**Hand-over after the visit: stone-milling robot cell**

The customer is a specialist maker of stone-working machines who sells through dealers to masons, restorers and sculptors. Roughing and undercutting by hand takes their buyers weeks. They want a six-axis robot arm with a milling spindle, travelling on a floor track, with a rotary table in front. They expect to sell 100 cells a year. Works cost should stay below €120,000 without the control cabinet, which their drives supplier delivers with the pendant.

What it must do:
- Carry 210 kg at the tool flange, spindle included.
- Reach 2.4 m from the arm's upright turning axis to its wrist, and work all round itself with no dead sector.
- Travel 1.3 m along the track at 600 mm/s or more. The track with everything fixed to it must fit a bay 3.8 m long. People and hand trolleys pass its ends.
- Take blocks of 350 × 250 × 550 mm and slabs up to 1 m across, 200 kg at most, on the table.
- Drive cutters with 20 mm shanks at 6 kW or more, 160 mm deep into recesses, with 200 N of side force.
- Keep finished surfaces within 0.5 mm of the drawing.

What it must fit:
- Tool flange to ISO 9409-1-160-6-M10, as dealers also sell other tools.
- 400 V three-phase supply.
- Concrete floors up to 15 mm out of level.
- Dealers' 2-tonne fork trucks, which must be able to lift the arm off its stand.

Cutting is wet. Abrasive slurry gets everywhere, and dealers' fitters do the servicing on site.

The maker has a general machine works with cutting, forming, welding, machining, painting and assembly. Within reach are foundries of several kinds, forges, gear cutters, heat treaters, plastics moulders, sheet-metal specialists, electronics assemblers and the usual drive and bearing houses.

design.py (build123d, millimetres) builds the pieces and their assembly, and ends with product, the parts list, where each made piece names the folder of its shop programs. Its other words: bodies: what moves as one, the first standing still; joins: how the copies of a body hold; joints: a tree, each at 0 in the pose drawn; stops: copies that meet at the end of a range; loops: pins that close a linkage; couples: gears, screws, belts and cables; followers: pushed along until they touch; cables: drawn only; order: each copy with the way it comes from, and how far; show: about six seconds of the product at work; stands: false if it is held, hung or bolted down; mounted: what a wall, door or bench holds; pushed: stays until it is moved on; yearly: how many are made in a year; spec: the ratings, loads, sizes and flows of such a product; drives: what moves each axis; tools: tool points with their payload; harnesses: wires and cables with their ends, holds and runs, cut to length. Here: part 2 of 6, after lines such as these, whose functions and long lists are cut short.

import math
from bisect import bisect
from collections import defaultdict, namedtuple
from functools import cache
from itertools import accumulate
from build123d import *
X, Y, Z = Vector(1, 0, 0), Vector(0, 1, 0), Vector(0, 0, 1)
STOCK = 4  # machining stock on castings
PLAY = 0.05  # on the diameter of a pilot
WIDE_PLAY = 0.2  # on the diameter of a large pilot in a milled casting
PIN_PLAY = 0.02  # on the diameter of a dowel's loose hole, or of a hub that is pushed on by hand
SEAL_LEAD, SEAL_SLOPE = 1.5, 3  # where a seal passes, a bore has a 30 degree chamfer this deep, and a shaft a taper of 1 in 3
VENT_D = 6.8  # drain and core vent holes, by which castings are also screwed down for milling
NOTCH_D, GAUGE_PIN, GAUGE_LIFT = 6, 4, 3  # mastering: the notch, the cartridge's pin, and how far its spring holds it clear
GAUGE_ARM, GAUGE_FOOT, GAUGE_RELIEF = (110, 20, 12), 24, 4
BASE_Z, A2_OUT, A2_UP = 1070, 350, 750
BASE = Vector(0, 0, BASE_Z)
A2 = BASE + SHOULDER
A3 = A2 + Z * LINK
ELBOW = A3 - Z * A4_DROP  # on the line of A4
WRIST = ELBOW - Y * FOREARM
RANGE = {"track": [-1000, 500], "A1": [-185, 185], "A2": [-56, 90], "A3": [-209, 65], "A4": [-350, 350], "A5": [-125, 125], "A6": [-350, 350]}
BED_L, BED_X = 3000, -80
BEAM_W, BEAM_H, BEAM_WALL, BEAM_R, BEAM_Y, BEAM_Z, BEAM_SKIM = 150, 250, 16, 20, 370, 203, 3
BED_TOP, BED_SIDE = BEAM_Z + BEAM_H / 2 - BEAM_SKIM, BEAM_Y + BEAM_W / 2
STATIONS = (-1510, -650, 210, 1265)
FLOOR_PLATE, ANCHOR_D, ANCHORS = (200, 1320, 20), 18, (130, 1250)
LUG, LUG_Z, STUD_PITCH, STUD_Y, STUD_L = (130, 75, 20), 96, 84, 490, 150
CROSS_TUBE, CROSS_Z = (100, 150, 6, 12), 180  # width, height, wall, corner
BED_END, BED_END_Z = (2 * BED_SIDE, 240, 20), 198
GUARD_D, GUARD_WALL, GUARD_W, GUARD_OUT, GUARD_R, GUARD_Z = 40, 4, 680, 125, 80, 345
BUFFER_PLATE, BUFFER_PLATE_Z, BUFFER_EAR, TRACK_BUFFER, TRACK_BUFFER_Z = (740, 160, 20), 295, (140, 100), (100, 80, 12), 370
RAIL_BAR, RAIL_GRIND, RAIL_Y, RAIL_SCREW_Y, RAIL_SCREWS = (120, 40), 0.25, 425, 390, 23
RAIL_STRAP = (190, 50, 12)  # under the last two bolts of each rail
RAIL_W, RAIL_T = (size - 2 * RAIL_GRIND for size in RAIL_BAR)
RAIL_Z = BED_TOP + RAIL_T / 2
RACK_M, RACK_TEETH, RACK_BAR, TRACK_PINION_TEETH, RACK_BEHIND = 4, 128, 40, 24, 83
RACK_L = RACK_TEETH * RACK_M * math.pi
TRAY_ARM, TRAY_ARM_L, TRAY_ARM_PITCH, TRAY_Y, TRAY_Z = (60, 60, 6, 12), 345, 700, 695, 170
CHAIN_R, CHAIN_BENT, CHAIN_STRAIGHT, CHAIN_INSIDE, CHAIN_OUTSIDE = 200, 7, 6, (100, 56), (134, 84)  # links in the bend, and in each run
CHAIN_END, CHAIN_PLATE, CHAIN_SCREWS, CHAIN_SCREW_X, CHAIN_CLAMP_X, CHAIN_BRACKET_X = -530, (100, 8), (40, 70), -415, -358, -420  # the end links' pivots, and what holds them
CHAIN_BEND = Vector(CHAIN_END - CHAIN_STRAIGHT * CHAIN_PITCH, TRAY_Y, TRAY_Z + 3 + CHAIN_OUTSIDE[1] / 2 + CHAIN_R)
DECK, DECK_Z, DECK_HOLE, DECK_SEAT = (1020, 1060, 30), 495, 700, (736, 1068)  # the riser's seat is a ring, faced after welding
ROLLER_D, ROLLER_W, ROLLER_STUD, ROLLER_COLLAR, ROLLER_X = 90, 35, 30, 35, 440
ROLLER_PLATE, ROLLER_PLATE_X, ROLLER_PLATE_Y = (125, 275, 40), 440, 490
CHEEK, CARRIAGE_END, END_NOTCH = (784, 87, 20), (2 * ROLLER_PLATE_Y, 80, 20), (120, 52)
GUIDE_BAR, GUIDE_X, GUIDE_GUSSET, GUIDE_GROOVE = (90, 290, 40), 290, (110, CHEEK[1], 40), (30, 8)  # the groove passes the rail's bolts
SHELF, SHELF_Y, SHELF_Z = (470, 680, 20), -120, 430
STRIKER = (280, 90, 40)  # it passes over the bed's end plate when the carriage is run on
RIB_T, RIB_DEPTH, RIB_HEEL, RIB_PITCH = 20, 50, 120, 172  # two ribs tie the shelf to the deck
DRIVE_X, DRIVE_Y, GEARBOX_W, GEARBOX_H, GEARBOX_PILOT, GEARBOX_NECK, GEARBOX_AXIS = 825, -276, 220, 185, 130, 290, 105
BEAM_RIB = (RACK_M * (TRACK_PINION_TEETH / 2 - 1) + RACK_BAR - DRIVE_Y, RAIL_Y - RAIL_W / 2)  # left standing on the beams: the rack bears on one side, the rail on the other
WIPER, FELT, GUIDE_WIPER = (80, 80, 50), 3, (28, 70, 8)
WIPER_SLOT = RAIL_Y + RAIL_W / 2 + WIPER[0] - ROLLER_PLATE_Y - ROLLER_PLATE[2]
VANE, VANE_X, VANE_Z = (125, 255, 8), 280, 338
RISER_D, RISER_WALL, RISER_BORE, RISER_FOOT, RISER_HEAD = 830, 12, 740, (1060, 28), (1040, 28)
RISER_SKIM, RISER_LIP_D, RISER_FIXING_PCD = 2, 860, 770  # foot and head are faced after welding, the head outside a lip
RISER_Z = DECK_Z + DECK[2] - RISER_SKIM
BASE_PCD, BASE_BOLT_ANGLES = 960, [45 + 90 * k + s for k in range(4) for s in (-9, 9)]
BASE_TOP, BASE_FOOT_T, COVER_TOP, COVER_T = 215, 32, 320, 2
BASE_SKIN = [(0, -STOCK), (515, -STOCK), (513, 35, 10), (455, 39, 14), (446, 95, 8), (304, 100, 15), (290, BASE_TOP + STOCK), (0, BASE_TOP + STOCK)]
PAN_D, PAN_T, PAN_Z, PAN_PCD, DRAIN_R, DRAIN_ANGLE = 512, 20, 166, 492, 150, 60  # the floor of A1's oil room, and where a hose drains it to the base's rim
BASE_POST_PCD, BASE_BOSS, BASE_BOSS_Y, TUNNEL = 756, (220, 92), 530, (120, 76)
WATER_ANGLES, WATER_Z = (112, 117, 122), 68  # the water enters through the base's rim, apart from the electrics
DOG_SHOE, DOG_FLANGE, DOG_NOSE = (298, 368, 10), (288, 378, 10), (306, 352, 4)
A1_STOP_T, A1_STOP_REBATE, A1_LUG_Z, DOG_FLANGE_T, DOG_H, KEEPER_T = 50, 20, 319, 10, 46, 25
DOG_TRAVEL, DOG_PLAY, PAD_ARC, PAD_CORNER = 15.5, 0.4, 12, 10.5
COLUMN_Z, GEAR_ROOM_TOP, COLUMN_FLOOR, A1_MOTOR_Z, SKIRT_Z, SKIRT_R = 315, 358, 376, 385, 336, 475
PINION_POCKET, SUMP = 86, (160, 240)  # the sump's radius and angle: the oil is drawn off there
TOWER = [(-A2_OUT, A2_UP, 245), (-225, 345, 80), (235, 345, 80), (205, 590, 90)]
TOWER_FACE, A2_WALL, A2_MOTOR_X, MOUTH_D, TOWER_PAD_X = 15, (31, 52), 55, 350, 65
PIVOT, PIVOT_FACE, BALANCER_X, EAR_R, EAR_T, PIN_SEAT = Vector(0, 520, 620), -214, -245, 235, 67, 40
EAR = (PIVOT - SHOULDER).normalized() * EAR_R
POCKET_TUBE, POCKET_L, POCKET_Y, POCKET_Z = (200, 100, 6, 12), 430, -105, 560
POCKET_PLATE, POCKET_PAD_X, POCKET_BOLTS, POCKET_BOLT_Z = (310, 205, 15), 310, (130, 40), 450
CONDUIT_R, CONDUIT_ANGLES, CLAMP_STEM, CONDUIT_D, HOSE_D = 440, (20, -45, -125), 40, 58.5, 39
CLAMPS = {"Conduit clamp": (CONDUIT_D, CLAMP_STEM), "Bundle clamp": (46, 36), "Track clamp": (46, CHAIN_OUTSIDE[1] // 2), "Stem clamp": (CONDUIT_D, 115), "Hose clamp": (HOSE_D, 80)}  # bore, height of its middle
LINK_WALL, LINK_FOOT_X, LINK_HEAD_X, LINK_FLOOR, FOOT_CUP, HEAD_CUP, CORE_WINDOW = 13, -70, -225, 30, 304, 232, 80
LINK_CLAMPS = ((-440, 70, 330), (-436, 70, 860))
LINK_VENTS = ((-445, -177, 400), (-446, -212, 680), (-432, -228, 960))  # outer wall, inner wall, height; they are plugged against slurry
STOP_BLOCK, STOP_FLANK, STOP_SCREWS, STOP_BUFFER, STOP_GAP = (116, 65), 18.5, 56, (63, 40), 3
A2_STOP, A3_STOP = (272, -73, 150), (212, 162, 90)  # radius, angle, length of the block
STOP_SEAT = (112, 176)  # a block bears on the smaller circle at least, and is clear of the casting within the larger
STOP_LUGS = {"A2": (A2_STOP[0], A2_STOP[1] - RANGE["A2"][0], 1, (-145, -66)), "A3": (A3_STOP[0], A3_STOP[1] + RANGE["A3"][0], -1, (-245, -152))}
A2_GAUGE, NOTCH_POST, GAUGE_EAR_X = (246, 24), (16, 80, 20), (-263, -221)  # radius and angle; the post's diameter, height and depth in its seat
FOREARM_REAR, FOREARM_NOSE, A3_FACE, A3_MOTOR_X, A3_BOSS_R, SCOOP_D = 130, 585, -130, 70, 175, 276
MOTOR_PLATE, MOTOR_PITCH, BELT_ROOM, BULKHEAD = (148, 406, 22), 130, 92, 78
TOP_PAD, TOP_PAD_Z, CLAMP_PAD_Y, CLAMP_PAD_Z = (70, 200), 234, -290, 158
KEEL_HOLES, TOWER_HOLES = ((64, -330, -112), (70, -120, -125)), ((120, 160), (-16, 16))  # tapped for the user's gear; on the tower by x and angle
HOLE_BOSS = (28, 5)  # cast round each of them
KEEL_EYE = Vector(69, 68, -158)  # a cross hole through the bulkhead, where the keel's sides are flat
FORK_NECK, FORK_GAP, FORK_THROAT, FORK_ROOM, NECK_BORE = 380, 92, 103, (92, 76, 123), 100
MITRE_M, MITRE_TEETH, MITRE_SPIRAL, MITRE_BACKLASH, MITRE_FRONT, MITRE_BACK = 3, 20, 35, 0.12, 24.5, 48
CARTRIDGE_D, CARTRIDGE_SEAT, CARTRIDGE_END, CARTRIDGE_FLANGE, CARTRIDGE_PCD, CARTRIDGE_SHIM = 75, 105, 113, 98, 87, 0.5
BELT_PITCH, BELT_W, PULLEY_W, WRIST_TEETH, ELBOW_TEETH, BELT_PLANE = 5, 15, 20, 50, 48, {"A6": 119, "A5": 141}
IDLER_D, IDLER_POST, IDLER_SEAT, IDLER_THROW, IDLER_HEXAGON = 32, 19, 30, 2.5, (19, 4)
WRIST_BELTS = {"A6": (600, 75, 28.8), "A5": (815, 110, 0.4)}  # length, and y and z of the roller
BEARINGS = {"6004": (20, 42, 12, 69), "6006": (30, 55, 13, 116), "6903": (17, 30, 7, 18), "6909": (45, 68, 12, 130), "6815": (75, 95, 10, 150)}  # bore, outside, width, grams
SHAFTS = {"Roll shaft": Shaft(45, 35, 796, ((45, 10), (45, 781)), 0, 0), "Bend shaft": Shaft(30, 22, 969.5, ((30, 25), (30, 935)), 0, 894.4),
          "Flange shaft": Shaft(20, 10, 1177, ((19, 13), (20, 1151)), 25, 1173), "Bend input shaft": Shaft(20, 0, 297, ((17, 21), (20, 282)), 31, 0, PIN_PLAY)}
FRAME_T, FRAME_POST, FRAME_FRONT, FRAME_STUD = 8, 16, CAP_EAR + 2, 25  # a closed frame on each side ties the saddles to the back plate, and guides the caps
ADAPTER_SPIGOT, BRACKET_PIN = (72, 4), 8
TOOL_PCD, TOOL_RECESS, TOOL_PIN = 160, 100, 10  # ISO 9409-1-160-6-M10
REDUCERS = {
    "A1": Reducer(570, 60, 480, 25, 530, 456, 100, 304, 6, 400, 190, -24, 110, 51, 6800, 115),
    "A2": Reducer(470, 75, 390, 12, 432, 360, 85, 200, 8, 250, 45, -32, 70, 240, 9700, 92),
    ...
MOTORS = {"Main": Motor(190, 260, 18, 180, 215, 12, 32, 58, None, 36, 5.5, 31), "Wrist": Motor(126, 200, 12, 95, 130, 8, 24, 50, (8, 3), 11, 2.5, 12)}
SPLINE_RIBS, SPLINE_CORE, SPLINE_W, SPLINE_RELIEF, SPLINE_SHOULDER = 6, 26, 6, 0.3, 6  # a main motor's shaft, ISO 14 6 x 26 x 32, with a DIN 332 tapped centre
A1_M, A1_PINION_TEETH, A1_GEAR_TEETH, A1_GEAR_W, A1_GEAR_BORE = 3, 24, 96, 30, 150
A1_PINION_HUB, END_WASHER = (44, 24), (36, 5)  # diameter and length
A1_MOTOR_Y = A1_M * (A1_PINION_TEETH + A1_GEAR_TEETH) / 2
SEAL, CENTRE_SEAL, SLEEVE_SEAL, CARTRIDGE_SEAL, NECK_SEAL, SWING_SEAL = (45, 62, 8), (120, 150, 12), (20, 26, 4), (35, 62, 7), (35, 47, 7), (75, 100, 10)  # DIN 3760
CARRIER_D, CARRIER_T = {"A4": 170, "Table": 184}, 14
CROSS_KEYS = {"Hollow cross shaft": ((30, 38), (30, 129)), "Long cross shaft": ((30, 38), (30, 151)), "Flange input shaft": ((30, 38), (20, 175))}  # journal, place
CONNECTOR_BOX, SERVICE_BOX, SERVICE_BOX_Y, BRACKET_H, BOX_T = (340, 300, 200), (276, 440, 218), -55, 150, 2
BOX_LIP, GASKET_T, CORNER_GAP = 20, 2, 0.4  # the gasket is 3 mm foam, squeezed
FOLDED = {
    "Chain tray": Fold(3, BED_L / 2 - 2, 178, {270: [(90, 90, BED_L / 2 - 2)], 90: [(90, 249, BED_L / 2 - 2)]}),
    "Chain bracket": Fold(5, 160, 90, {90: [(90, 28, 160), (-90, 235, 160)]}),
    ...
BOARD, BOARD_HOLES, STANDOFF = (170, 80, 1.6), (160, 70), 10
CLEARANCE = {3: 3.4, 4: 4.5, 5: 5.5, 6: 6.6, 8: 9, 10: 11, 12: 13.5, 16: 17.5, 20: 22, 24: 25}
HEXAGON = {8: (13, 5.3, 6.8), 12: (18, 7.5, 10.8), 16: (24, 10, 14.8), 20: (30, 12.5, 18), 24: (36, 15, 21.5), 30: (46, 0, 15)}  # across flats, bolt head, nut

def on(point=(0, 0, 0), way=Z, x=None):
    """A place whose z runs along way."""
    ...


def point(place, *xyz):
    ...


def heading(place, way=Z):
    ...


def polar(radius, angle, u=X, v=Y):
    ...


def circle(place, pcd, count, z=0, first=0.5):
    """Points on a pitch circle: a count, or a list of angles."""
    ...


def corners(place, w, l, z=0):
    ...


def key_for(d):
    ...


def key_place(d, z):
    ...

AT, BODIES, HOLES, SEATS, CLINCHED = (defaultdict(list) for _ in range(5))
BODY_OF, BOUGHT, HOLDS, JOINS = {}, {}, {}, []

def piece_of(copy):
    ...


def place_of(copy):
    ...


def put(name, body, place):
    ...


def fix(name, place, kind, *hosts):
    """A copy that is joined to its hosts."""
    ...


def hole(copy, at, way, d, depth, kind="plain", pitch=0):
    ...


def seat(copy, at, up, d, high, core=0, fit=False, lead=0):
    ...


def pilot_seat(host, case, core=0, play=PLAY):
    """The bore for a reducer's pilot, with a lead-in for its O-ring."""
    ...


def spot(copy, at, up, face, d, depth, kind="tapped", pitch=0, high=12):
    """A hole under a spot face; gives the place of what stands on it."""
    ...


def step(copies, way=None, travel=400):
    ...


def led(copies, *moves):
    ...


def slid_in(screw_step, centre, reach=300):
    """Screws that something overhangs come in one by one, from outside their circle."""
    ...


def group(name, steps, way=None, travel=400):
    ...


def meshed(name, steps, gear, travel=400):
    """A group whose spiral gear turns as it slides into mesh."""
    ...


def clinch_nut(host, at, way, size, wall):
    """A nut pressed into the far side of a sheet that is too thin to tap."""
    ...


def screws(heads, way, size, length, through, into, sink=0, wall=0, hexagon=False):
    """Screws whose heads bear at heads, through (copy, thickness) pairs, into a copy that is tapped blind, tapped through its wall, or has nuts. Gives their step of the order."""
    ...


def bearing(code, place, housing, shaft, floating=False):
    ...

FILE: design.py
def reducer(axis, place, case_body, output_body, input_body, finish="black paint"):
    """Case, output and input of a cycloidal reducer, and the O-ring on its pilot."""
    size, copies = REDUCERS[axis], []
    sold_as = f"cycloidal reducer {size.case_d}, {size.ratio} to 1, {size.torque} N m at a mean 5 rpm, with angular-contact output bearings and lip seal"
    for part, body, share in (("case", case_body, 410), ("output", output_body, 575), ("input", input_body, 15 if size.in_to - size.in_from < 110 else 60)):
        BOUGHT[f"{axis} reducer {part}"] = {"bought": sold_as, "material": "steel", "finish": finish if part == "case" else "blackened steel", "grams": size.kg * share}
        copies.append(put(f"{axis} reducer {part}", body, place))
    if size.pilot_d:
        BOUGHT[f"{axis} reducer O ring"] = {"bought": sold_as, "material": "rubber FKM", "finish": "black rubber", "grams": size.pilot_d // 25}
        copies.append(put(f"{axis} reducer O ring", case_body, place))
    return copies


def motor(kind, place, body, rotor_body):
    """Stator, rotor, brake and resolver of a housed servo motor."""
    size, copies = MOTORS[kind], []
    sold_as = f"AC servo motor {size.side}, 400 V {size.kw} kW, {size.torque} N m at standstill, 4000 rpm, with {'keyed' if size.key else 'splined'} shaft, 24 V holding brake, resolver and winding sensor"
    for part, finish, share in (("stator", "black paint", 629), ("rotor", "steel", 270), ("brake", "zinc steel", 95), ("resolver", "copper", 6)):
        BOUGHT[f"{kind} motor {part}"] = {"bought": sold_as, "material": "steel", "finish": finish, "grams": size.kg * share}
        copies.append(put(f"{kind} motor {part}", rotor_body if part == "rotor" else body, place))
    return copies


def motor_screws(unit, into, wall=0):
    size, place = MOTORS[unit[0].split()[0]], place_of(unit[0])
    return screws(circle(place, size.pcd, 4, -size.flange), heading(place), size.screw, {12: 35, 8: 25}[size.screw], [(unit[0], size.flange)], into, wall=wall)


def case_screws(axis, count, size, length, into, sink=0, wall=0):
    unit, case = REDUCERS[axis], f"{axis} reducer case-1"
    return screws(circle(place_of(case), unit.case_pcd, count, unit.case_l - sink), -heading(place_of(case)), size, length, [(case, unit.case_l - sink)], into, sink, wall)


def output_screws(axis, count, size, length, into, sink=0):
    """Screws that pass through the output from behind."""
    unit, output = REDUCERS[axis], f"{axis} reducer output-1"
    head = 1 - unit.pilot_l + sink
    return screws(circle(place_of(output), unit.out_pcd, count, head), heading(place_of(output)), size, length, [(output, unit.out_z - head)], into, sink)


def fitting(name, host, at, up, across=None, wall=0, face=True, over=0):
    """A bought part that is screwed into a spot face by its own stud; over is the thickness of a plate that lies between."""
    d, pitch, length, face_d = STUDS[name]
    if 0 < wall < d:
        clinch_nut(host, at, -up, d, wall)
    else:
        spot(host, at - up * over, up, face and face_d, d, wall or length - over + 2 * pitch, "tapped through" if wall else "tapped", pitch)
    return step(put(name, BODY_OF[host], on(at, up, across)), up, length + 5)


def clamp(hold, host, at, up, along, name="Conduit clamp", **how):
    """A conduit clamp, and the hold that it gives to a harness."""
    fitted = fitting(name, host, at, up, along.cross(up), **how)
    HOLDS[hold] = {"by": fitted["put"][0], "at": tuple(at + up * CLAMPS[name][1]), "along": tuple(along.normalized())}
    return fitted


def gauge(host, at, up, wall, reach, mate, face=0):
    """A mastering cartridge. At the axis's zero a dial gauge pushes its pin through the host into a notch in the next link."""
    name = f"Gauge cartridge {reach}"
    if face:
        seat(host, at, up, 26, face)
    if wall > 16:
        hole(host, at, -up, GAUGE_PIN + 2.5, wall)
    hole(mate, at - up * reach, -up, NOTCH_D, 0.2, "notch")
    return fitting(name, host, at, up, wall=wall * (wall <= 16))


def gauge_arm(host, at, up, along, reach, mate, wall=0):
    """A cartridge on an arm, which reaches across a reducer's case."""
    length, _, height = GAUGE_ARM
    arm = put("Gauge arm", BODY_OF[host], on(at, up, along))
    return [step(arm, up, 60), screws(corners(place_of(arm), GAUGE_FOOT / 2, 0, height), -up, 5, 20, [(arm, height)], host, wall=wall),
            gauge(arm, at + along * (length - GAUGE_FOOT) + up * height, up, height - GAUGE_RELIEF, reach, mate)]


def dowels(name, places, up, host, mate, through=(0, 0), play=PIN_PLAY, slotted=()):
    """Pins that are pressed half way into the host, and locate the mate, which has slots for the slotted ones; through gives the reamer's depth in either that is reamed right through."""
    d, length = DOWELS[name]
    for at in places:
        hole(host, at, -up, d, through[0] or length / 2 + 1, "reamed")
        if at not in slotted:
            hole(mate, at, up, d + play, through[1] or length / 2 + 2, "reamed")
    return step([fix(name, on(at - up * length / 2, up), "press", host) for at in places], up, length)


def sealed_carrier(axis, host, place, way, name="Shaft seal"):
    """The wall that shuts a reducer's oil room at the back, bonded in its bore; the seal's open side is toward the oil."""
    carrier = fix(f"{axis} seal carrier", place, "glue", host)
    seal = fix(name, place * Pos(0, 0, CARRIER_T - SEAL[2] - SEAL_LEAD), "press", carrier)
    return group(f"{axis} seal", [step(carrier), step(seal, heading(place))], way, 900)


def keys(shaft, seats):
    # Keys are tapped into P9 seats, drawn size on size
    return [fix(key_for(d), place_of(shaft) * key_place(d, z), "press", shaft) for d, z in seats]


def shaft(name, body, place):
    copy = put(name, body, place)
    return [copy, *keys(copy, SHAFTS[name].keys)]


DOWELS = {"Base pin": (20, 40), "Tool pin": (TOOL_PIN, 20), "Bracket pin": (BRACKET_PIN, 20), "Cover pin": (6, 16)}
GAUGE_REACHES = (16, 35, 53, 65)
STUDS = {"Oil plug": (16, 1.5, 10, 24), **{f"Gauge cartridge {reach}": (8, 1.25, 7, 0) for reach in GAUGE_REACHES}, **dict.fromkeys(CLAMPS, (8, 1.25, 10, 28)),
         "Mist nozzle": (8, 1.25, FRAME_T - 0.5, 0), "Hose clamp": (8, 1.25, FRAME_STUD, 0), "Spring reel": (8, 1.25, 10, 0), "Grease nipple": (8, 1.25, 5.5, 0), "Earth stud": (8, 1.25, 12, 28), "Stop buffer": (10, 1.5, 16, 0), "Wrist buffer": (6, 1, 7, 0), "Track buffer": (12, 1.75, 18, 0)}  # thread, pitch, length, spot face


def rail_bolts(side):
    return [Vector(BED_X + BED_L * ((k + 0.5) / RAIL_SCREWS - 0.5), side * RAIL_SCREW_Y, BED_TOP + RAIL_T) for k in range(RAIL_SCREWS)]


def lay_out_bed():
    """Floor plates, the welded bed on its levelling studs, rails, rack and chain trays."""
    floors = [put("Floor plate", "bed", Pos(x, 0, 0)) for x in STATIONS]
    beams = [put(name, "bed", on((BED_X, side * BEAM_Y, BEAM_Z), X)) for name, side in (("Front beam", -1), ("Rear beam", 1))]
    crosses = [fix("Cross member", on((x, 0, CROSS_Z), Y), "weld", *beams) for x in STATIONS]
    weld = [step(beams[0]), step(crosses, Y), step(beams[1], Y)]
    studs, under, over, rails = [], [], [], []
    for side, beam in zip((-1, 1), beams):
        end = fix("Bed end plate", on((BED_X + side * BED_L / 2, 0, BED_END_Z), X * side), "weld", *beams)
        lugs = [fix("Levelling lug", on((x, side * (BED_SIDE + LUG[1] / 2), LUG_Z), Z, X * side), "weld", beam) for x in STATIONS]
        weld += [step(end, X * side), step(lugs, Y * side)]
        for x, floor, lug in zip(STATIONS, floors, lugs):
            for foot in corners(Pos(x, side * STUD_Y, 0), STUD_PITCH, 0):
                hole(floor, foot + Z * FLOOR_PLATE[2], -Z, 20, FLOOR_PLATE[2], "tapped through")
                hole(lug, foot + Z * (LUG_Z + LUG[2]), -Z, CLEARANCE[20], LUG[2])
                studs.append(put("Levelling stud", "bed", Pos(foot + Z * (STUD_L + 1))))
                under.append(put("Nut M20", "bed", Pos(foot + Z * (LUG_Z - HEXAGON[20][2]))))
                over.append(put("Nut M20", "bed", Pos(foot + Z * (LUG_Z + LUG[2]))))
        rail = put("Rail", "bed", on((BED_X, side * RAIL_Y, RAIL_Z), X * side))
        rails += [step(rail, Z), screws(rail_bolts(side)[:-2], -Z, 12, 55, [(rail, RAIL_T)], beam, wall=BEAM_WALL - BEAM_SKIM, hexagon=True)]
    for anchor in corners(place_of(floors[0]), *ANCHORS, FLOOR_PLATE[2]):
        hole(floors[0], anchor, -Z, ANCHOR_D, FLOOR_PLATE[2])
    rack = put("Rack", "bed", Pos(DRIVE_X - RACK_BEHIND * RACK_M * math.pi, DRIVE_Y - RACK_M * TRACK_PINION_TEETH / 2, BED_TOP))
    heads = [point(place_of(rack), RACK_L * (k + 0.5) / 10, -22, RACK_BAR) for k in range(10)]
    rails += [step(rack, Z), screws(heads, -Z, 10, 55, [(rack, RACK_BAR)], beams[0], wall=BEAM_WALL - BEAM_SKIM)]
    for x in (BED_X - BED_L / 4, BED_X + BED_L / 4):
        tray = put("Chain tray", "bed", Pos(x, TRAY_Y, TRAY_Z))
        rails.append(step(tray, Z))
        for arm_x in (x - TRAY_ARM_PITCH / 2, x + TRAY_ARM_PITCH / 2):
            arm = fix("Tray arm", on((arm_x, BED_SIDE + TRAY_ARM_L / 2, TRAY_Z - TRAY_ARM[1] / 2), Y), "weld", beams[1])
            weld.append(step(arm, Y))
            rails.append(screws(corners(Pos(arm_x, TRAY_Y, TRAY_Z + 3), 0, 152), -Z, 6, 10, [(tray, 3)], arm, wall=TRAY_ARM[2]))
    return [step(floors), step(studs, Z), step(under, Z), *group("bed weldment", weld, Z), step(over, Z, 60), *rails,
            fitting("Earth stud", end, Vector(BED_X + BED_L / 2 + BED_END[2], BEAM_Y, 130), X, -Z, wall=BED_END[2], face=False),
            clamp("chain foot", "Chain tray-1", Vector(CHAIN_CLAMP_X, TRAY_Y, TRAY_Z + 3), Z, -X, "Track clamp", wall=3, face=False)]


def lay_out_carriage():
    """The welded carriage with its rollers, wipers and drive, and the buffers that shut it in."""
    deck = put("Carriage deck", "carriage", Pos(0, 0, DECK_Z))
    weld, fit, ends, after = [step(deck)], [], [], []
    for at in circle(place_of(deck), (DECK_HOLE + DECK_SEAT[0]) / 2, 12, DECK[2]):
        hole(deck, at, -Z, VENT_D, DECK[2])

    def roller(host, at, way):
        seat(host, at, way, ROLLER_COLLAR, 40, fit=True)
        stud, nut = put("Stud roller", "carriage", on(at, way)), put("Roller nut", "carriage", on(at + way * 40, way))
        return [step(stud, -way, 80), led(nut, way * 30, X * math.copysign(90, -at.X), -Z * 300) if way == Z else step(nut, way, 30)]

    reach = (RAIL_T + ROLLER_D) / 2 + PLAY
    for side in (-1, 1):
        cheek = fix("Carriage cheek", on((0, side * (ROLLER_PLATE_Y - CHEEK[2]), DECK_Z - CHEEK[1] / 2), Y * side, -X * side), "weld", deck)
        ends.append(fix("Carriage end", on((side * (DECK[0] / 2 - CARRIAGE_END[2]), 0, DECK_Z - CARRIAGE_END[1] / 2), X * side), "weld", deck))
        weld += [step(cheek, -Z), step(ends[-1], -Z)]
        for end in (-1, 1):
            plate = fix("Roller plate", on((end * ROLLER_PLATE_X, side * ROLLER_PLATE_Y, DECK_Z - ROLLER_PLATE[1] / 2), Y * side, -X * side), "weld", deck)
            weld.append(step(plate, -Z))
            for z in (RAIL_Z + reach, RAIL_Z - reach):
                fit += roller(plate, Vector(end * ROLLER_X, side * ROLLER_PLATE_Y, z), Y * side)
            place = on((end * (ROLLER_PLATE_X + ROLLER_PLATE[0] / 2), side * (ROLLER_PLATE_Y + ROLLER_PLATE[2] - WIPER[0] / 2), RAIL_Z), X * end, Y * side)
            wiper = put("Rail wiper", "carriage", place)
            felt, inlet = fix("Wiper felt", place, "glue", wiper), point(place, WIPER[0] / 2, 0, WIPER[2] / 2)
            hole(wiper, inlet, -Y * side, VENT_D, WIPER[0] - WIPER_SLOT - FELT)
            nipple = fitting("Grease nipple", wiper, inlet, Y * side)
            fit += [*group(wiper.lower(), [step(wiper), step(felt, -Y * side), nipple], X * end),
                    screws(corners(place * Pos((WIPER[0] - ROLLER_PLATE[2]) / 2, 0, 0), 0, 44, WIPER[2]), -X * end, 8, 60, [(wiper, WIPER[2])], plate)]
    for end in (-1, 1):
        bar = fix("Guide bar", Pos(end * GUIDE_X, RAIL_Y, DECK_Z - CHEEK[1] - GUIDE_BAR[2]), "weld", cheek)
        gusset = fix("Guide gusset", on((end * GUIDE_X - GUIDE_GUSSET[2] / 2, ROLLER_PLATE_Y - CHEEK[2] - GUIDE_GUSSET[0] / 2, DECK_Z - CHEEK[1] / 2), X), "weld", deck, cheek, bar)
        weld += [step(gusset, -Z), step(bar, -Z)]
        for at in corners(place_of(bar), 0, RAIL_W + ROLLER_D + 2 * PLAY):
            fit += roller(bar, at, Z)
        place = on((end * (GUIDE_X + GUIDE_BAR[0] / 2 + GUIDE_WIPER[2] / 2) - GUIDE_WIPER[2] / 2, BEAM_RIB[1] - FELT - GUIDE_WIPER[0] / 2, BED_TOP + 5 + GUIDE_WIPER[1] / 2), X)
        wiper = put("Guide wiper", "carriage", place)
        heads = corners(place * Pos(0, 22, 0), 14, 0, GUIDE_WIPER[2] * (end > 0))
        fit += [*group(wiper.lower(), [step(wiper), step(fix("Guide felt", place, "glue", wiper), Y)], -Z), screws(heads, -X * end, 5, 20, [(wiper, GUIDE_WIPER[2])], bar)]
    shelf = fix("Drive shelf", Pos(DECK[0] / 2 + SHELF[0] / 2, SHELF_Y, SHELF_Z), "weld", ends[1])
    seat(shelf, Vector(DRIVE_X, DRIVE_Y, SHELF_Z), Z, GEARBOX_PILOT + PLAY, SHELF[2], GEARBOX_PILOT - 10, True)
    ribs = [fix("Shelf rib", on((DECK[0] / 2, DRIVE_Y + (side * RIB_PITCH + RIB_T) / 2, SHELF_Z), -Y), "weld", shelf, ends[1], deck) for side in (-1, 1)]
    weld += [step(shelf, X), step(ribs, -Z)]
    for k, (side, host, z) in enumerate(((-1, ends[0], DECK_Z - CARRIAGE_END[1]), (1, shelf, SHELF_Z))):
        x = BED_X + side * (BED_L / 2 + BED_END[2])
        weld.append(step(fix("Striker", on((x - side * (TRACK_BUFFER[1] + STRIKER[2]) - RANGE["track"][k], 0, z - STRIKER[1] / 2), X * side), "weld", host), -Z))
        plate = put("Buffer plate", "bed", on((x, 0, BUFFER_PLATE_Z), X * side))
        buffer = fitting("Track buffer", plate, Vector(x, 0, TRACK_BUFFER_Z), -X * side, wall=BUFFER_PLATE[2])
        guard = fix("End guard", on((x + side * BUFFER_PLATE[2], 0, GUARD_Z), Z, X * side), "weld", plate)
        heads = [head for span in (120, 500) for head in corners(place_of(plate) * Pos(0, -5, 0), span, 0, BUFFER_PLATE[2])]
        after += [*group(f"end stop {k + 1}", [step(plate), step(guard, X * side)], Z), screws(heads, -X * side, 16, 40, [(plate, BUFFER_PLATE[2])], f"Bed end plate-{k + 1}", wall=BED_END[2]), buffer]
    for side, rail, beam in ((-1, "Rail-1", "Front beam-1"), (1, "Rail-2", "Rear beam-1")):
        feet = rail_bolts(side)[-2:]
        strap = put("Rail strap", "bed", Pos((feet[0] + feet[1]) / 2))
        after += [step(strap, Z), screws([at + Z * RAIL_STRAP[2] for at in feet], -Z, 12, 65, [(strap, RAIL_STRAP[2]), (rail, RAIL_T)], beam, wall=BEAM_WALL - BEAM_SKIM, hexagon=True)]
    vane = put("Datum vane", "carriage", on((VANE_X, -ROLLER_PLATE_Y, VANE_Z), -Y))
    fit += [step(vane, -Y), screws(corners(place_of(vane) * Pos(0, 100, 0), 80, 0, VANE[2]), Y, 8, 25, [(vane, VANE[2])], "Carriage cheek-1", wall=CHEEK[2])]
    after.append(gauge(vane, point(place_of(vane), 0, -80, VANE[2]), -Y, VANE[2], ROLLER_PLATE_Y + VANE[2] - round(BED_SIDE), "Front beam-1"))

    place = Pos(DRIVE_X, DRIVE_Y, SHELF_Z + SHELF[2])
    gearbox = [put("Track gearbox " + part, body, place) for part, body in (("case", "carriage"), ("output", "track pinion"), ("input", "track rotor"))]
    pinion = fix("Track pinion", Pos(DRIVE_X, DRIVE_Y, BED_TOP + 4), "press", gearbox[1])
    drive = motor("Main", on(point(place, 0, GEARBOX_NECK, GEARBOX_AXIS), -Y), "carriage", "track rotor")
    return [*group("carriage", weld + fit, X, 2400), *after, *group("track drive", [step(gearbox), step(pinion, -Z), step(drive, Y), motor_screws(drive, gearbox[0])], Z),
            screws(corners(place, GEARBOX_W, GEARBOX_W, 25), -Z, 12, 45, [(gearbox[0], 25)], shelf, wall=SHELF[2])]


def energy_chain(bracket):
    """It lies in the tray, and its end links are screwed to the tray and to the carriage's bracket."""
    runs = [put(f"Energy chain {part}", body, Pos(CHAIN_BEND)) for part, body in (("lower run", "bed"), ("upper run", "carriage"))]
    floors = [Pos(CHAIN_SCREW_X, TRAY_Y, CHAIN_BEND.Z + side * CHAIN_R - CHAIN_OUTSIDE[1] / 2) for side in (-1, 1)]
    return [step(runs, -X, 1300), *(screws(corners(floor, *CHAIN_SCREWS, CHAIN_PLATE[1]), -Z, 6, 20, [(run, CHAIN_PLATE[1])], host, wall=FOLDED[piece_of(host)].t)
                                    for floor, run, host in zip(floors, runs, ("Chain tray-1", bracket)))]


def lay_out_riser():
    foot = put("Riser foot flange", "carriage", Pos(0, 0, RISER_Z))
    shells = [fix("Riser half shell", Pos(0, 0, RISER_Z + RISER_FOOT[1]) * Rot(0, 0, turn), "weld", foot) for turn in (115, 295)]
    JOINS.append([*shells, "weld"])
    head = fix("Riser head flange", Pos(0, 0, BASE_Z - RISER_HEAD[1]), "weld", *shells)
    for at in circle(Pos(BASE), RISER_FIXING_PCD, 12, RISER_SKIM):
        hole(head, at, -Z, VENT_D, RISER_HEAD[1] + RISER_SKIM)
        hole(foot, Vector(at.X, at.Y, RISER_Z + RISER_FOOT[1]), -Z, VENT_D, RISER_FOOT[1] + RISER_SKIM)
    bracket = put("Chain bracket", "carriage", Pos(CHAIN_BRACKET_X, 470, DECK_Z + DECK[2]))
    return [dowels("Base pin", circle(place_of(foot), BASE_PCD, [90, 180]), Z, "Carriage deck-1", foot, (DECK[2] - RISER_SKIM, RISER_FOOT[1]), 0.1), *group("riser", [step(foot), step(shells[0], Z, 600), step(shells[1], Z, 600), step(head, Z)], Z),
            *slid_in(screws(circle(place_of(foot), BASE_PCD, BASE_BOLT_ANGLES, RISER_FOOT[1]), -Z, 24, 55, [(foot, RISER_FOOT[1])], "Carriage deck-1", wall=DECK[2], hexagon=True), BASE),
            step(bracket, Z), screws(corners(place_of(bracket), 110, 50, 5), -Z, 8, 16, [(bracket, 5)], "Carriage deck-1"),
            clamp("chain head", bracket, Vector(CHAIN_CLAMP_X, TRAY_Y, TRAY_Z + 3 + 2 * CHAIN_R), Z, -X, "Track clamp", wall=5, face=False), *energy_chain(bracket)]


def welded_box(name, size, body, place):
    """A box, and the steps that weld it up."""
    box, middle = put(f"{name} box", body, place), FOLDED[f"{name} box side"].w / 2
    return box, [step(box), *(step(fix(f"{name} box side", place * on((side * size[0] / 2, 0, middle), -X * side, Z), "weld", box), X * side) for side in (-1, 1))]


def lid_steps(name, size):
    """A box's gasket and lid, with screws into nuts under the lips."""
    (w, l, h), box = size, f"{name} box-1"
    gasket, lid = (put(f"{name} {part}", BODY_OF[box], place_of(box) * Pos(0, 0, z)) for part, z in (("gasket", h - GASKET_T), ("lid", h)))
    inset = 4 * BOX_T + BOX_LIP
    rows = {box: [at for end in FOLDED[piece_of(box)].sides for at in corners(place_of(lid) * Pos(polar((l - inset) / 2, end)), w / 2 - 30, 0, BOX_T)],
            **{f"{name} box side-{k}": [point(place_of(lid), side * (w - inset) / 2, y, BOX_T) for y in (45 - l / 2, 0, l / 2 - 45)] for k, side in enumerate((-1, 1), 1)}}
    return [step(gasket, Z, 30), step(lid, Z, 30), *(screws(heads, -Z, 4, 10, [(lid, BOX_T), (gasket, GASKET_T)], sheet, wall=BOX_T) for sheet, heads in rows.items())]


def end_wall(tray, size, x, z, side=1):
    """A box, a point on one of its end walls, and the way out."""
    return tray, point(place_of(tray), x, side * size[1] / 2, z), Y * side


def bulkhead(name, host, at, out, wall=BOX_T, way_out=()):
    """A coupling or gland that its nut clamps in a hole; way_out leads the nut past a box's lips."""
    hole(host, at, -out, BULKHEADS[name][0], wall)
    body, nut = put(name, BODY_OF[host], on(at, out)), put(name + " nut", BODY_OF[host], on(at - out * wall, out))
    HOLDS[name] = {"by": body, "at": tuple(at), "along": tuple(out)}
    return [step(body, out, 60), led(nut, -out * 30, *way_out) if way_out else step(nut, -out, 30)]


BULKHEADS = {"Round coupling": (25, 32, 0), "Water coupling": (14, 19, 6), "Hose gland": (50, 60, HOSE_D), "Bundle gland": (63, 72, 43), "Hose guide": (63, 72, 54),
             "Drain union": (16, 22, 6), "Drain valve": (16, 22, 0)}  # thread, collar, bore
MOTOR_COUPLING, MOTOR_CUT_OUT, MOTOR_COUPLING_SCREWS, MOTOR_COUPLING_AT = (140, 43, 29), (112, 35), (130, 32), (0, 48)  # heavy-duty housing, size 24B


def trailing_stop(base, case):
    """The screws of A1's reducer, six of which hold the stop plate down on its case. The dog's flange and its keeper embrace the plate, so that it can't tip."""
    unit, angles, grip = REDUCERS["A1"], [22.5 * (k - 2.5) for k in range(16)], 20
    face = on(point(place_of(case), 0, 0, unit.case_l), Z, -X)
    place = face * Pos(0, 0, -A1_STOP_REBATE)
    plate, dog = put("A1 stop plate", "carriage", place), put("A1 stop dog", "A1 dog", place * Pos(0, 0, A1_STOP_T))
    keeper = put("A1 stop keeper", "A1 dog", place * Pos(0, 0, -DOG_PLAY - KEEPER_T))
    pads = [fix("A1 stop pad", place * Rot(0, 0, side * (DOG_TRAVEL + DOG_SHOE[2] + PAD_ARC / 2)) * Pos(0, 0, 1), "glue", plate) for side in (-1, 1)]
    for at in circle(place, 640, [-55, -44, 44, 55], A1_STOP_T):
        hole(plate, at, -Z, VENT_D, A1_STOP_T)
    aside = [step(plate), step(pads, Z), step(dog, Z), step(keeper, -Z), screws(circle(place_of(keeper), sum(DOG_SHOE[:2]), [-6, 6]), Z, 20, 50, [(keeper, KEEPER_T)], dog)]
    return [screws(circle(face, unit.case_pcd, angles[6:]), -Z, 16, 80, [(case, unit.case_l)], base), *group("trailing stop", aside, Z),
            screws(circle(face, unit.case_pcd, angles[:6], grip), -Z, 16, 100, [(plate, grip), (case, unit.case_l)], base, sink=A1_STOP_T - A1_STOP_REBATE - grip)]


def rim_unions(name, base, angles):
    """They stand square on the base's leaning rim."""
    (r0, z0, _), (r1, z1, _) = BASE_SKIN[3:5]
    lean = (r0 - r1) / (z1 - z0)
    places = [spot(base, BASE + polar(r0 - lean * (WATER_Z - z0), angle) + Z * WATER_Z, (polar(1, angle) + Z * lean).normalized(), 0, BULKHEADS[name][0], 17, "tapped through", 1.5) for angle in angles]
    return [step(put(name, "carriage", place), heading(place), 30) for place in places]


def oil_pan(base, column):
    """A1's oil stands between the guard tube, which turns with the column, and the pan under the reducer, whose seal runs on the tube."""
    tube, pan = put("Cable guard tube", "column", Pos(BASE + Z * COLUMN_FLOOR)), put("A1 oil pan", "carriage", Pos(BASE + Z * (PAN_Z - PAN_T)))
    tube_d, seal_d, seal_w = CENTRE_SEAL
    seat(column, BASE + Z * COLUMN_FLOOR, Z, 162, 14, tube_d - 2 * STOCK)
    seat(column, BASE + Z * (COLUMN_FLOOR + 1), -Z, tube_d + PLAY, COLUMN_FLOOR + 1 - GEAR_ROOM_TOP, tube_d - 2 * STOCK, True)
    seat(base, BASE + Z * PAN_Z, -Z, PAN_D + WIDE_PLAY, STOCK, 440, True)
    depth = seal_w + SEAL_LEAD
    seal = fix("Centre seal", Pos(BASE + Z * (PAN_Z - depth)), "press", pan)
    seat(pan, place_of(seal).position, Z, seal_d, depth, seal_d - 20, True, depth)
    union = put("Drain union", "carriage", spot(pan, point(place_of(pan), polar(DRAIN_R, DRAIN_ANGLE)), -Z, 0, BULKHEADS["Drain union"][0], PAN_T, "tapped through", 1.5))
    aside = [step(pan), step(seal, Z), step(put("A1 face ring", "carriage", Pos(BASE + Z * PAN_Z)), Z), step(union, -Z, 30)]
    return [step(tube, Z, 900), screws(circle(place_of(tube), 140, 4, 8), -Z, 5, 16, [(tube, 8)], column),
            *group("oil pan", aside, -Z), screws(circle(place_of(pan), PAN_PCD, 16, first=0), Z, 8, 30, [(pan, PAN_T)], base), *rim_unions("Drain valve", base, [DRAIN_ANGLE])]

def lay_out_base():
    """Base frame, A1 reducer and column, built aside and lowered onto the riser; then the A1 drive and the connector box."""
    unit = REDUCERS["A1"]
    base, column = put("Base frame", "carriage", Pos(BASE)), put("Rotating column", "column", Pos(BASE))
    gear_unit = reducer("A1", Pos(BASE + Z * BASE_TOP), "carriage", "column", "A1 input")
    seat(base, BASE, -Z, 1100, STOCK, 870)
    seat(base, BASE + Z * BASE_TOP, Z, 600, STOCK, 460)
    pilot_seat(base, gear_unit[0], play=WIDE_PLAY)
    cover = put("Base cover", "carriage", on(BASE + Z * (COVER_TOP - COVER_T), -Z))
    posts = circle(Pos(BASE), BASE_POST_PCD, 4, COVER_TOP)
    for post in posts:
        seat(base, post - Z * COVER_T, Z, 46, STOCK)
    seat(column, BASE + Z * COLUMN_Z, -Z, 504, STOCK, 280)
    seat(column, BASE + Vector(0, A1_MOTOR_Y, GEAR_ROOM_TOP), -Z, PINION_POCKET, GEAR_ROOM_TOP - COLUMN_Z, PINION_POCKET - 2 * STOCK)
    seat(column, BASE + Z * (COLUMN_Z + unit.spigot_l + 2), -Z, unit.spigot_d + PLAY, unit.spigot_l + 2, unit.spigot_d - 2 * STOCK, True)
    gear = put("A1 centre gear", "A1 input", Pos(BASE + Z * (BASE_TOP + unit.in_to)) * Rot(0, 0, 180 / A1_GEAR_TEETH))
    clear_of_pinion = range(110, 450, 20)
    aside = [step(base), *rim_unions("Water coupling", base, WATER_ANGLES), clamp("base", base, BASE + Vector(0, 370, 74), -Z, -Y, "Bundle clamp"), step(gear_unit, Z), *trailing_stop(base, gear_unit[0]), step(gear, Z),
             screws(circle(place_of(gear), 172, 6, A1_GEAR_W - 9), -Z, 8, 35, [(gear, A1_GEAR_W - 9)], gear_unit[2]),
             step(cover, Z), screws(posts, -Z, 6, 12, [(cover, COVER_T)], base), step(put("A1 face ring", "column", Pos(BASE + Z * COLUMN_Z)), Z),
             step(column, Z), output_screws("A1", clear_of_pinion, 16, 150, column), *oil_pan(base, column)]
    pins = dowels("Base pin", circle(Pos(BASE), BASE_PCD, [0, 180]), Z, "Riser head flange-1", base, (RISER_HEAD[1], 0), 0.3)  # play in place of one relieved pin
    order = [pins, *group("base", aside, Z),
             *slid_in(screws(circle(Pos(BASE), BASE_PCD, BASE_BOLT_ANGLES, BASE_FOOT_T), -Z, 24, 70, [(base, BASE_FOOT_T)], "Riser head flange-1", sink=25, wall=RISER_HEAD[1], hexagon=True), BASE)]
    order.append(fitting("Earth stud", base, BASE + polar(BASE_PCD / 2, 135) + Z * BASE_FOOT_T, Z, polar(1, 125)))
    for host, radius, z, angles in ((base, 370, 99, 8), (column, CONDUIT_R, 341, [55, 125, 175, 215, 345])):
        for drain in circle(Pos(BASE), 2 * radius, angles, z):
            hole(host, drain, -Z, VENT_D, 16)

    face = BASE + Vector(0, A1_MOTOR_Y, A1_MOTOR_Z)
    seat(column, face, Z, 268, STOCK, PINION_POCKET - 2 * STOCK)
    seat(column, face - Z * 5, Z, MOTORS["Main"].spigot + PLAY, 5, PINION_POCKET - 2 * STOCK, True)
    seat(column, BASE + Vector(0, A1_MOTOR_Y, GEAR_ROOM_TOP - 1), Z, PINION_POCKET, A1_MOTOR_Z - GEAR_ROOM_TOP - 4, PINION_POCKET - 2 * STOCK)
    drive = motor("Main", on(face, -Z, -Y), "column", "A1 rotor")
    pinion = put("A1 pinion", "A1 rotor", place_of(drive[1]) * Pos(0, 0, SPLINE_SHOULDER + A1_PINION_HUB[1]))
    washer = put("End washer", "A1 rotor", place_of(pinion) * Pos(0, 0, A1_GEAR_W))
    end_screw = put("Sunk screw M8x25", "A1 rotor", place_of(washer) * Pos(0, 0, END_WASHER[1]))
    hole(drive[1], face - Z * MOTORS["Main"].shaft_l, Z, 8, 19, "tapped")
    stand = put("Clamp stand", "column", Pos(BASE + Vector(-CLAMP_STEM - 75, 0, A1_MOTOR_Z)))
    seat(column, point(place_of(stand), -25, 0, 0), Z, 90, STOCK)
    order += [*group("A1 drive", [step(drive), *(step(copy, -Z, 80) for copy in (pinion, washer, end_screw))], Z, 800), motor_screws(drive, column),
              *(fitting("Oil plug", column, BASE + polar(*at) + Z * (COLUMN_FLOOR - 1), Z, wall=COLUMN_FLOOR - 1 - GEAR_ROOM_TOP) for at in ((115, 235), SUMP)),
              step(stand, Z), screws(corners(place_of(stand) * Pos(-25, 0, 0), 0, 40, 5), -Z, 8, 16, [(stand, 5)], column),
              clamp("axis", stand, BASE + Vector(-CLAMP_STEM, 0, 570), X, Z, wall=5, face=False),
              *(clamp(f"skirt {k}", column, BASE + polar(CONDUIT_R, a) + Z * 341, Z, polar(1, a - 90), wall=11, face=False) for k, a in enumerate(CONDUIT_ANGLES, 1)),
              gauge(column, BASE + polar(280, 150) + Z * 370, Z, 10, 65, "A1 stop plate-1", STOCK)]

    box, weld = welded_box("Connector", CONNECTOR_BOX, "carriage", Pos(BASE + Vector(0, BASE_BOSS_Y + CONNECTOR_BOX[1] / 2, -12)))
    _, at, out = end_wall(box, CONNECTOR_BOX, *MOTOR_COUPLING_AT)
    socket = put("Motor coupling", "carriage", on(at, out))
    wall = on(point(place_of(box), 55, CONNECTOR_BOX[1] / 2 - BOX_T, 140), -Y)
    board = put("Resolver board", "carriage", wall * Pos(0, 0, STANDOFF))
    spacers = [put("Board standoff", "carriage", on(at, -Y)) for at in corners(wall, *BOARD_HOLES) + corners(wall, 0, BOARD_HOLES[1])]
    aside = [*weld, step(socket, Y, 60), screws(corners(place_of(socket), *MOTOR_COUPLING_SCREWS, 4), -Y, 4, 10, [(socket, 4)], box, wall=BOX_T),
             *(s for at in ((-100, 48), (-135, 145)) for s in bulkhead("Round coupling", *end_wall(box, CONNECTOR_BOX, *at), way_out=(Vector(30, -30, 0), Z * 220))),
             *bulkhead("Bundle gland", box, BASE + Vector(0, BASE_BOSS_Y + BOX_T, 36), Y)]
    order += [*group("connector box", aside, Y), led(screws(corners(on(BASE + Vector(0, BASE_BOSS_Y + BOX_T, 45), Y), 170, 50), -Y, 8, 16, [(box, BOX_T)], base)["put"], Y * 80, Z * 220),
              step(spacers, -Y, 30), *(screws([point(place_of(s), 0, 0, -BOX_T)], -Y, 3, 6, [(box, BOX_T)], s) for s in spacers), step(board, -Y, 30)]
    return order + [screws([point(place_of(s), 0, 0, STANDOFF + BOARD[2])], Y, 3, 6, [(None, BOARD[2])], s) for s in spacers]


def stop_block(name, host, centre, face, size, seat_d):
    """A dowelled block on a face that looks toward the link, whose buffers meet its flanks just past each end of the range."""
    radius, angle, length = size
    place = on(centre + X * face + polar(radius, angle, Y, Z), -X, polar(1, angle, Y, Z))
    block = put(name, BODY_OF[host], place)
    seat(host, place.position, -X, seat_d, STOCK)
    return [dowels("Base pin", [place.position], -X, host, block), step(block, -X), screws(corners(place, 0, STOP_SCREWS, length - 22), X, 20, length + 10, [(block, length - 22)], host, sink=22)]


def buffer_seat(axis):
    """The middle of a lug's buffer face, as (y, z) from the axis, and the way it looks."""
    radius, angle, side, _ = STOP_LUGS[axis]
    facing = polar(1, angle + side * (STOP_FLANK - 90))
    return polar(radius, angle) + polar(STOP_BLOCK[0] / 2, angle + side * 90) - facing * (STOP_GAP + STOP_BUFFER[1]), facing


def lay_out_shoulder():
    """A2 drive, link arm, counterbalance and fork pockets."""
    column, unit, elbow_unit = "Rotating column-1", REDUCERS["A2"], REDUCERS["A3"]
    link = put("Link arm", "link", Pos(A2))
    gear_unit = reducer("A2", on(A2 + X * TOWER_FACE, -X, Y), "column", "link", "A2 rotor")
    drive = motor("Main", on(A2 + X * A2_MOTOR_X, -X, Y), "column", "A2 rotor")
    seat(column, A2 + X * TOWER_FACE, -X, 500, STOCK, 370)
    pilot_seat(column, gear_unit[0])
    seat(column, A2 + X * A2_MOTOR_X, X, 284, STOCK, 50)
    seat(column, A2 + X * (A2_MOTOR_X - 5), X, MOTORS["Main"].spigot + PLAY, 5, 50, True)
    seat(column, A2 + X * 38, X, SEAL[1], 12, 50, True, 12)
    seal = fix("Shaft seal", on(A2 + X * (38 + SEAL[2]), -X), "press", column)
    (post_d, post_h, post_in), mark = NOTCH_POST, A2 + X * TOWER_FACE + polar(*A2_GAUGE, Y, Z)
    seat(column, mark, -X, 32, STOCK)
    hole(column, mark, X, post_d + 0.03, post_in + 1, "reamed")
    post = fix("Notch post", on(mark, -X), "glue", column)
    order = [step(seal, X), *(fitting("Oil plug", column, A2 + Vector(A2_WALL[1], 0, z), X, wall=A2_WALL[1] - A2_WALL[0], face=False) for z in (-158, 158)),
             step(post, -X), step(gear_unit, -X, 600), case_screws("A2", 16, 16, 80, column, sink=18),
             step(drive, X), motor_screws(drive, column, wall=A2_MOTOR_X - A2_WALL[0]), *stop_block("A2 stop block", column, A2, TOWER_FACE, A2_STOP, STOP_SEAT[0] + STOCK)]

    for x in TOWER_HOLES[0]:
        for up in (polar(1, angle, Z, Y) for angle in TOWER_HOLES[1]):
            hole(column, A2 + X * x + up * (TOWER[0][2] + HOLE_BOSS[1]), -up, 10, 14 + HOLE_BOSS[1], "tapped through")

    for centre, face, size, outside in ((A2, LINK_FOOT_X, unit, 460), (A3, LINK_HEAD_X, elbow_unit, 346)):
        seat(link, centre + X * face, X, outside, STOCK, size.spigot_d - 20)
        seat(link, centre + X * (face - size.spigot_l - 1), X, size.spigot_d + PLAY, size.spigot_l + 1, size.spigot_d - 2 * STOCK, True)
    aside = [step(link), *(clamp(f"link {k}", link, A2 + Vector(at), -X, Z, wall=LINK_WALL) for k, at in enumerate(LINK_CLAMPS, 1))]
    for axis, centre in (("A2", A2), ("A3", A3)):
        at, way = buffer_seat(axis)
        aside += [fitting("Stop buffer", link, centre + Vector(STOP_LUGS[axis][3][1] - 39, side * at.X, at.Y), Vector(0, side * way.X, way.Y)) for side in (-1, 1)]
    for y in (-60, 60):
        for outer, inner, z in LINK_VENTS:
            for vent in (on(A2 + Vector(outer, y, z), -X), on(A2 + Vector(inner, y, z), X)):
                hole(link, point(vent, 0, 0, LINK_WALL / 2), -heading(vent), VENT_D, 2 * LINK_WALL)
                aside.append(step(fix("Vent plug", vent * Pos(0, 0, -11), "press", link), heading(vent), 30))
    order += [*group("link", aside, -X, 20), screws(circle(on(A2 + X * (LINK_FOOT_X - LINK_FLOOR), X), unit.out_pcd, 14), X, 16, 55, [(link, LINK_FLOOR)], gear_unit[1], sink=6),
              gauge(link, mark - X * (post_h + 65), -X, 60, 65, post, 14)]

    pull = on(BASE + PIVOT + X * BALANCER_X, -EAR, X)
    order.append(led([put("Balancer cylinder", "balancer", pull), put("Balancer rod", "balancer rod", pull)], -X * 5, Z * 150, Y * 200 + Z * 500))
    for host, centre in ((column, BASE + PIVOT), (link, A2 + EAR)):
        place = on(centre + X * PIVOT_FACE, -X)
        seat(host, place.position, -X, 56, 3)
        seat(host, place.position + X * PIN_SEAT, -X, 40, PIN_SEAT, fit=True)
        order += [step(put("Balancer pin", BODY_OF[host], place), -X, 100), screws([point(place, 0, 0, 55)], X, 16, 120, [(None, 55 + PIN_SEAT)], host, wall=EAR_T - 3 - PIN_SEAT)]
    for side in (-1, 1):
        place = on(BASE + Vector(side * POCKET_PAD_X, POCKET_Y, POCKET_BOLT_Z + 65), X * side)
        plate = put("Pocket plate", "column", place)
        pocket = fix("Fork pocket", on(BASE + Vector(side * (POCKET_PAD_X + POCKET_PLATE[2] + POCKET_TUBE[0] / 2), POCKET_Y, POCKET_Z), Y), "weld", plate)
        order += [*group(f"fork pocket {len(AT['Fork pocket'])}", [step(plate), step(pocket, X * side)], X * side, 30),
                  screws(corners(place * Pos(0, -65, 0), *POCKET_BOLTS, POCKET_PLATE[2]), -X * side, 16, 40, [(plate, POCKET_PLATE[2])], column, hexagon=True)]
    return order


def lay_out_elbow():
    """The forearm with the A3 drive, joined to the link's head."""
    unit, forearm = REDUCERS["A3"], put("Forearm", "forearm", Pos(ELBOW))
    gear_unit = reducer("A3", on(A3 + X * A3_FACE, -X, Z), "forearm", "link", "A3 rotor")
    drive = motor("Main", on(A3 + X * A3_MOTOR_X, -X, Z), "forearm", "A3 rotor")
    seat(forearm, A3 + X * A3_FACE, -X, 364, STOCK, 266)
    pilot_seat(forearm, gear_unit[0])
    seat(forearm, A3 - X * 54, -X, SEAL[1], 10, 50, True, 10)
    seat(forearm, A3 + X * A3_MOTOR_X, X, 262, STOCK, 50)
    seat(forearm, A3 + X * (A3_MOTOR_X - 5), X, MOTORS["Main"].spigot + PLAY, 5, 50, True)
    seat(forearm, ELBOW - Y * FOREARM_NOSE, -Y, 250, STOCK, 160)
    seat(forearm, ELBOW - Y * (FOREARM_NOSE - 9), -Y, 180, 9, 180 - 2 * STOCK, True)
    seat(forearm, ELBOW + Y * (BULKHEAD - 12), Y, BEARINGS["6909"][1], 13, 58, True)
    seal = fix("Shaft seal", on(A3 - X * 54, -X), "press", forearm)
    aside = [step(forearm), step(seal, -X), step(gear_unit, -X), case_screws("A3", 16, 12, 80, forearm, sink=14), step(drive, X), motor_screws(drive, forearm),
             *stop_block("A3 stop block", forearm, A3, A3_FACE, A3_STOP, STOP_SEAT[1]),
             *(fitting("Oil plug", forearm, A3 + Vector(-100, 0, side * (A3_BOSS_R + 2)), Z * side, wall=41, face=False) for side in (1, -1)),
             clamp("forearm", forearm, ELBOW + Vector(0, CLAMP_PAD_Y, CLAMP_PAD_Z), Z, X, face=False)]
    for side in (-1, 1):
        hole(forearm, ELBOW + Vector(TOP_PAD[0] / 2, side * 85, TOP_PAD_Z - 12), -X, 9, TOP_PAD[0])  # for a lifting sling
        hole(forearm, ELBOW + Vector(side * KEEL_EYE.X, KEEL_EYE.Y, KEEL_EYE.Z), -X * side, 9, KEEL_EYE.X)
        for x in (-18, 18):
            hole(forearm, ELBOW + Vector(x, BULKHEAD, side * 70), -Y, VENT_D, 22)
    for at in KEEL_HOLES:
        hole(forearm, ELBOW + Vector(at), -X, 10, 16, "tapped")
    return [*group("forearm", aside, X), screws(circle(on(A3 + X * (LINK_HEAD_X - LINK_FLOOR), X), unit.out_pcd, 12), X, 16, 55, [("Link arm-1", LINK_FLOOR)], gear_unit[1], sink=6),
            gauge("Link arm-1", point(place_of("A3 stop block-1"), 0, 0, A3_STOP[2] + 35), -X, 30, 35, "A3 stop block-1", STOCK)]


def cartridge(host, place, name, body, gear="Mitre gear", turn=180 / MITRE_TEETH, wet_outside=False, wall=0):
    """A mitre gear and its shaft on two bearings, built aside and screwed into its bore; place is the cones' apex. The seal's open side is toward the gear, or toward a reducer outside."""
    out, spun = heading(place), place * Rot(0, 0, turn)
    housing, spindle = put("Bearing cartridge", BODY_OF[host], place), put(name, body, spun)
    shim = put("Cartridge shim", BODY_OF[host], place * Pos(0, 0, CARTRIDGE_SEAT - CARTRIDGE_SHIM))  # peeled until the mesh has its backlash
    seat(host, place_of(shim).position, out, CARTRIDGE_FLANGE + 4, STOCK + CARTRIDGE_SHIM, 60)
    seat(host, point(place, 0, 0, 42), out, CARTRIDGE_D + PLAY, CARTRIDGE_SEAT - 42, CARTRIDGE_D - 2 * STOCK, True)
    inner, outer = (bearing("6006", place * Pos(0, 0, z), housing, spindle) for z in (MITRE_BACK, CARTRIDGE_SEAT - BEARINGS["6006"][2]))
    seal = fix("Cartridge seal", on(point(place, 0, 0, CARTRIDGE_END - CARTRIDGE_SEAL[2] * wet_outside), out if wet_outside else -out), "press", housing)
    both = keys(spindle, CROSS_KEYS[name])
    wheel = fix(gear, spun, "press", spindle)
    aside = [step(housing), step(shim, -out), step(inner, -out), step(outer, out), step(spindle, out), step(seal, out), step(both, heading(spun, X)), step(wheel, -out)]
    return [*meshed(body + " cartridge", aside, wheel), screws(circle(place, CARTRIDGE_PCD, 4, CARTRIDGE_END), -out, 5, 16, [(housing, CARTRIDGE_END - CARTRIDGE_SEAT), (shim, CARTRIDGE_SHIM)], host, wall=wall)]


def pulley(teeth, host, z, bore, kind="Pulley", trapped=False):
    """One pulley of each pair has no flanges, so that the belt slides onto it. A trapped one is pushed on by hand, and lies between a shoulder and a bearing."""
    name, form = f"{kind} {teeth}T bore {bore}", {"Pulley": "two flanges", "Plain pulley": "no flanges", "Hub pulley": "hub, no flanges"}[kind]
    BOUGHT[name] = {"bought": f"timing pulley 5MGT, {teeth} teeth, 15 mm belt, {form}, bored to {bore} and keyed to order", "material": "steel", "finish": "blackened steel",
                    "grams": round(0.3 * teeth ** 2 - 0.12 * bore ** 2) + 170 * (kind == "Hub pulley")}
    place = place_of(host) * Pos(0, 0, z)
    return put(name, BODY_OF[host], place) if trapped else fix(name, place, "press", host)


def idler(axis, fork):
    """A roller on a belt's back, on an eccentric post: it is turned in by its hexagon until the belt is taut, and locked by its screw."""
    _, y, z = WRIST_BELTS[axis]
    foot, grip = WRIST + Vector(-CARTRIDGE_SEAT, y - IDLER_THROW, z), BELT_PLANE[axis] + 9 - CARTRIDGE_SEAT
    roller = put(f"{axis} tension roller", "fork", on(foot, -X, Y))
    seat(fork, foot, -X, IDLER_SEAT, STOCK)
    return [step(roller, -X), screws([foot - X * grip], X, 8, 5 * math.ceil((grip + 12) / 5), [(roller, grip)], fork, sink=9.5 + IDLER_HEXAGON[1], wall=(CARTRIDGE_SEAT - FORK_GAP) * (y < FORK_THROAT))]


def belt(body, first, second, teeth, length):
    a, b = (point(place_of(wheel), 0, 0, PULLEY_W / 2) for wheel in (first, second))
    name = f"Belt {length} on {teeth}T"
    BOUGHT[name] = {"bought": f"timing belt 5MGT (GT3), glass cord, 15 wide, endless, {length} long, 21 N m on this pulley", "material": "rubber", "finish": "black rubber", "grams": length // 17}
    return {"put": [put(name, body, on(a, [abs(c) for c in heading(place_of(first))], b - a))], "in_place": "wound"}  # an endless belt, looped over its flanged pulley by hand
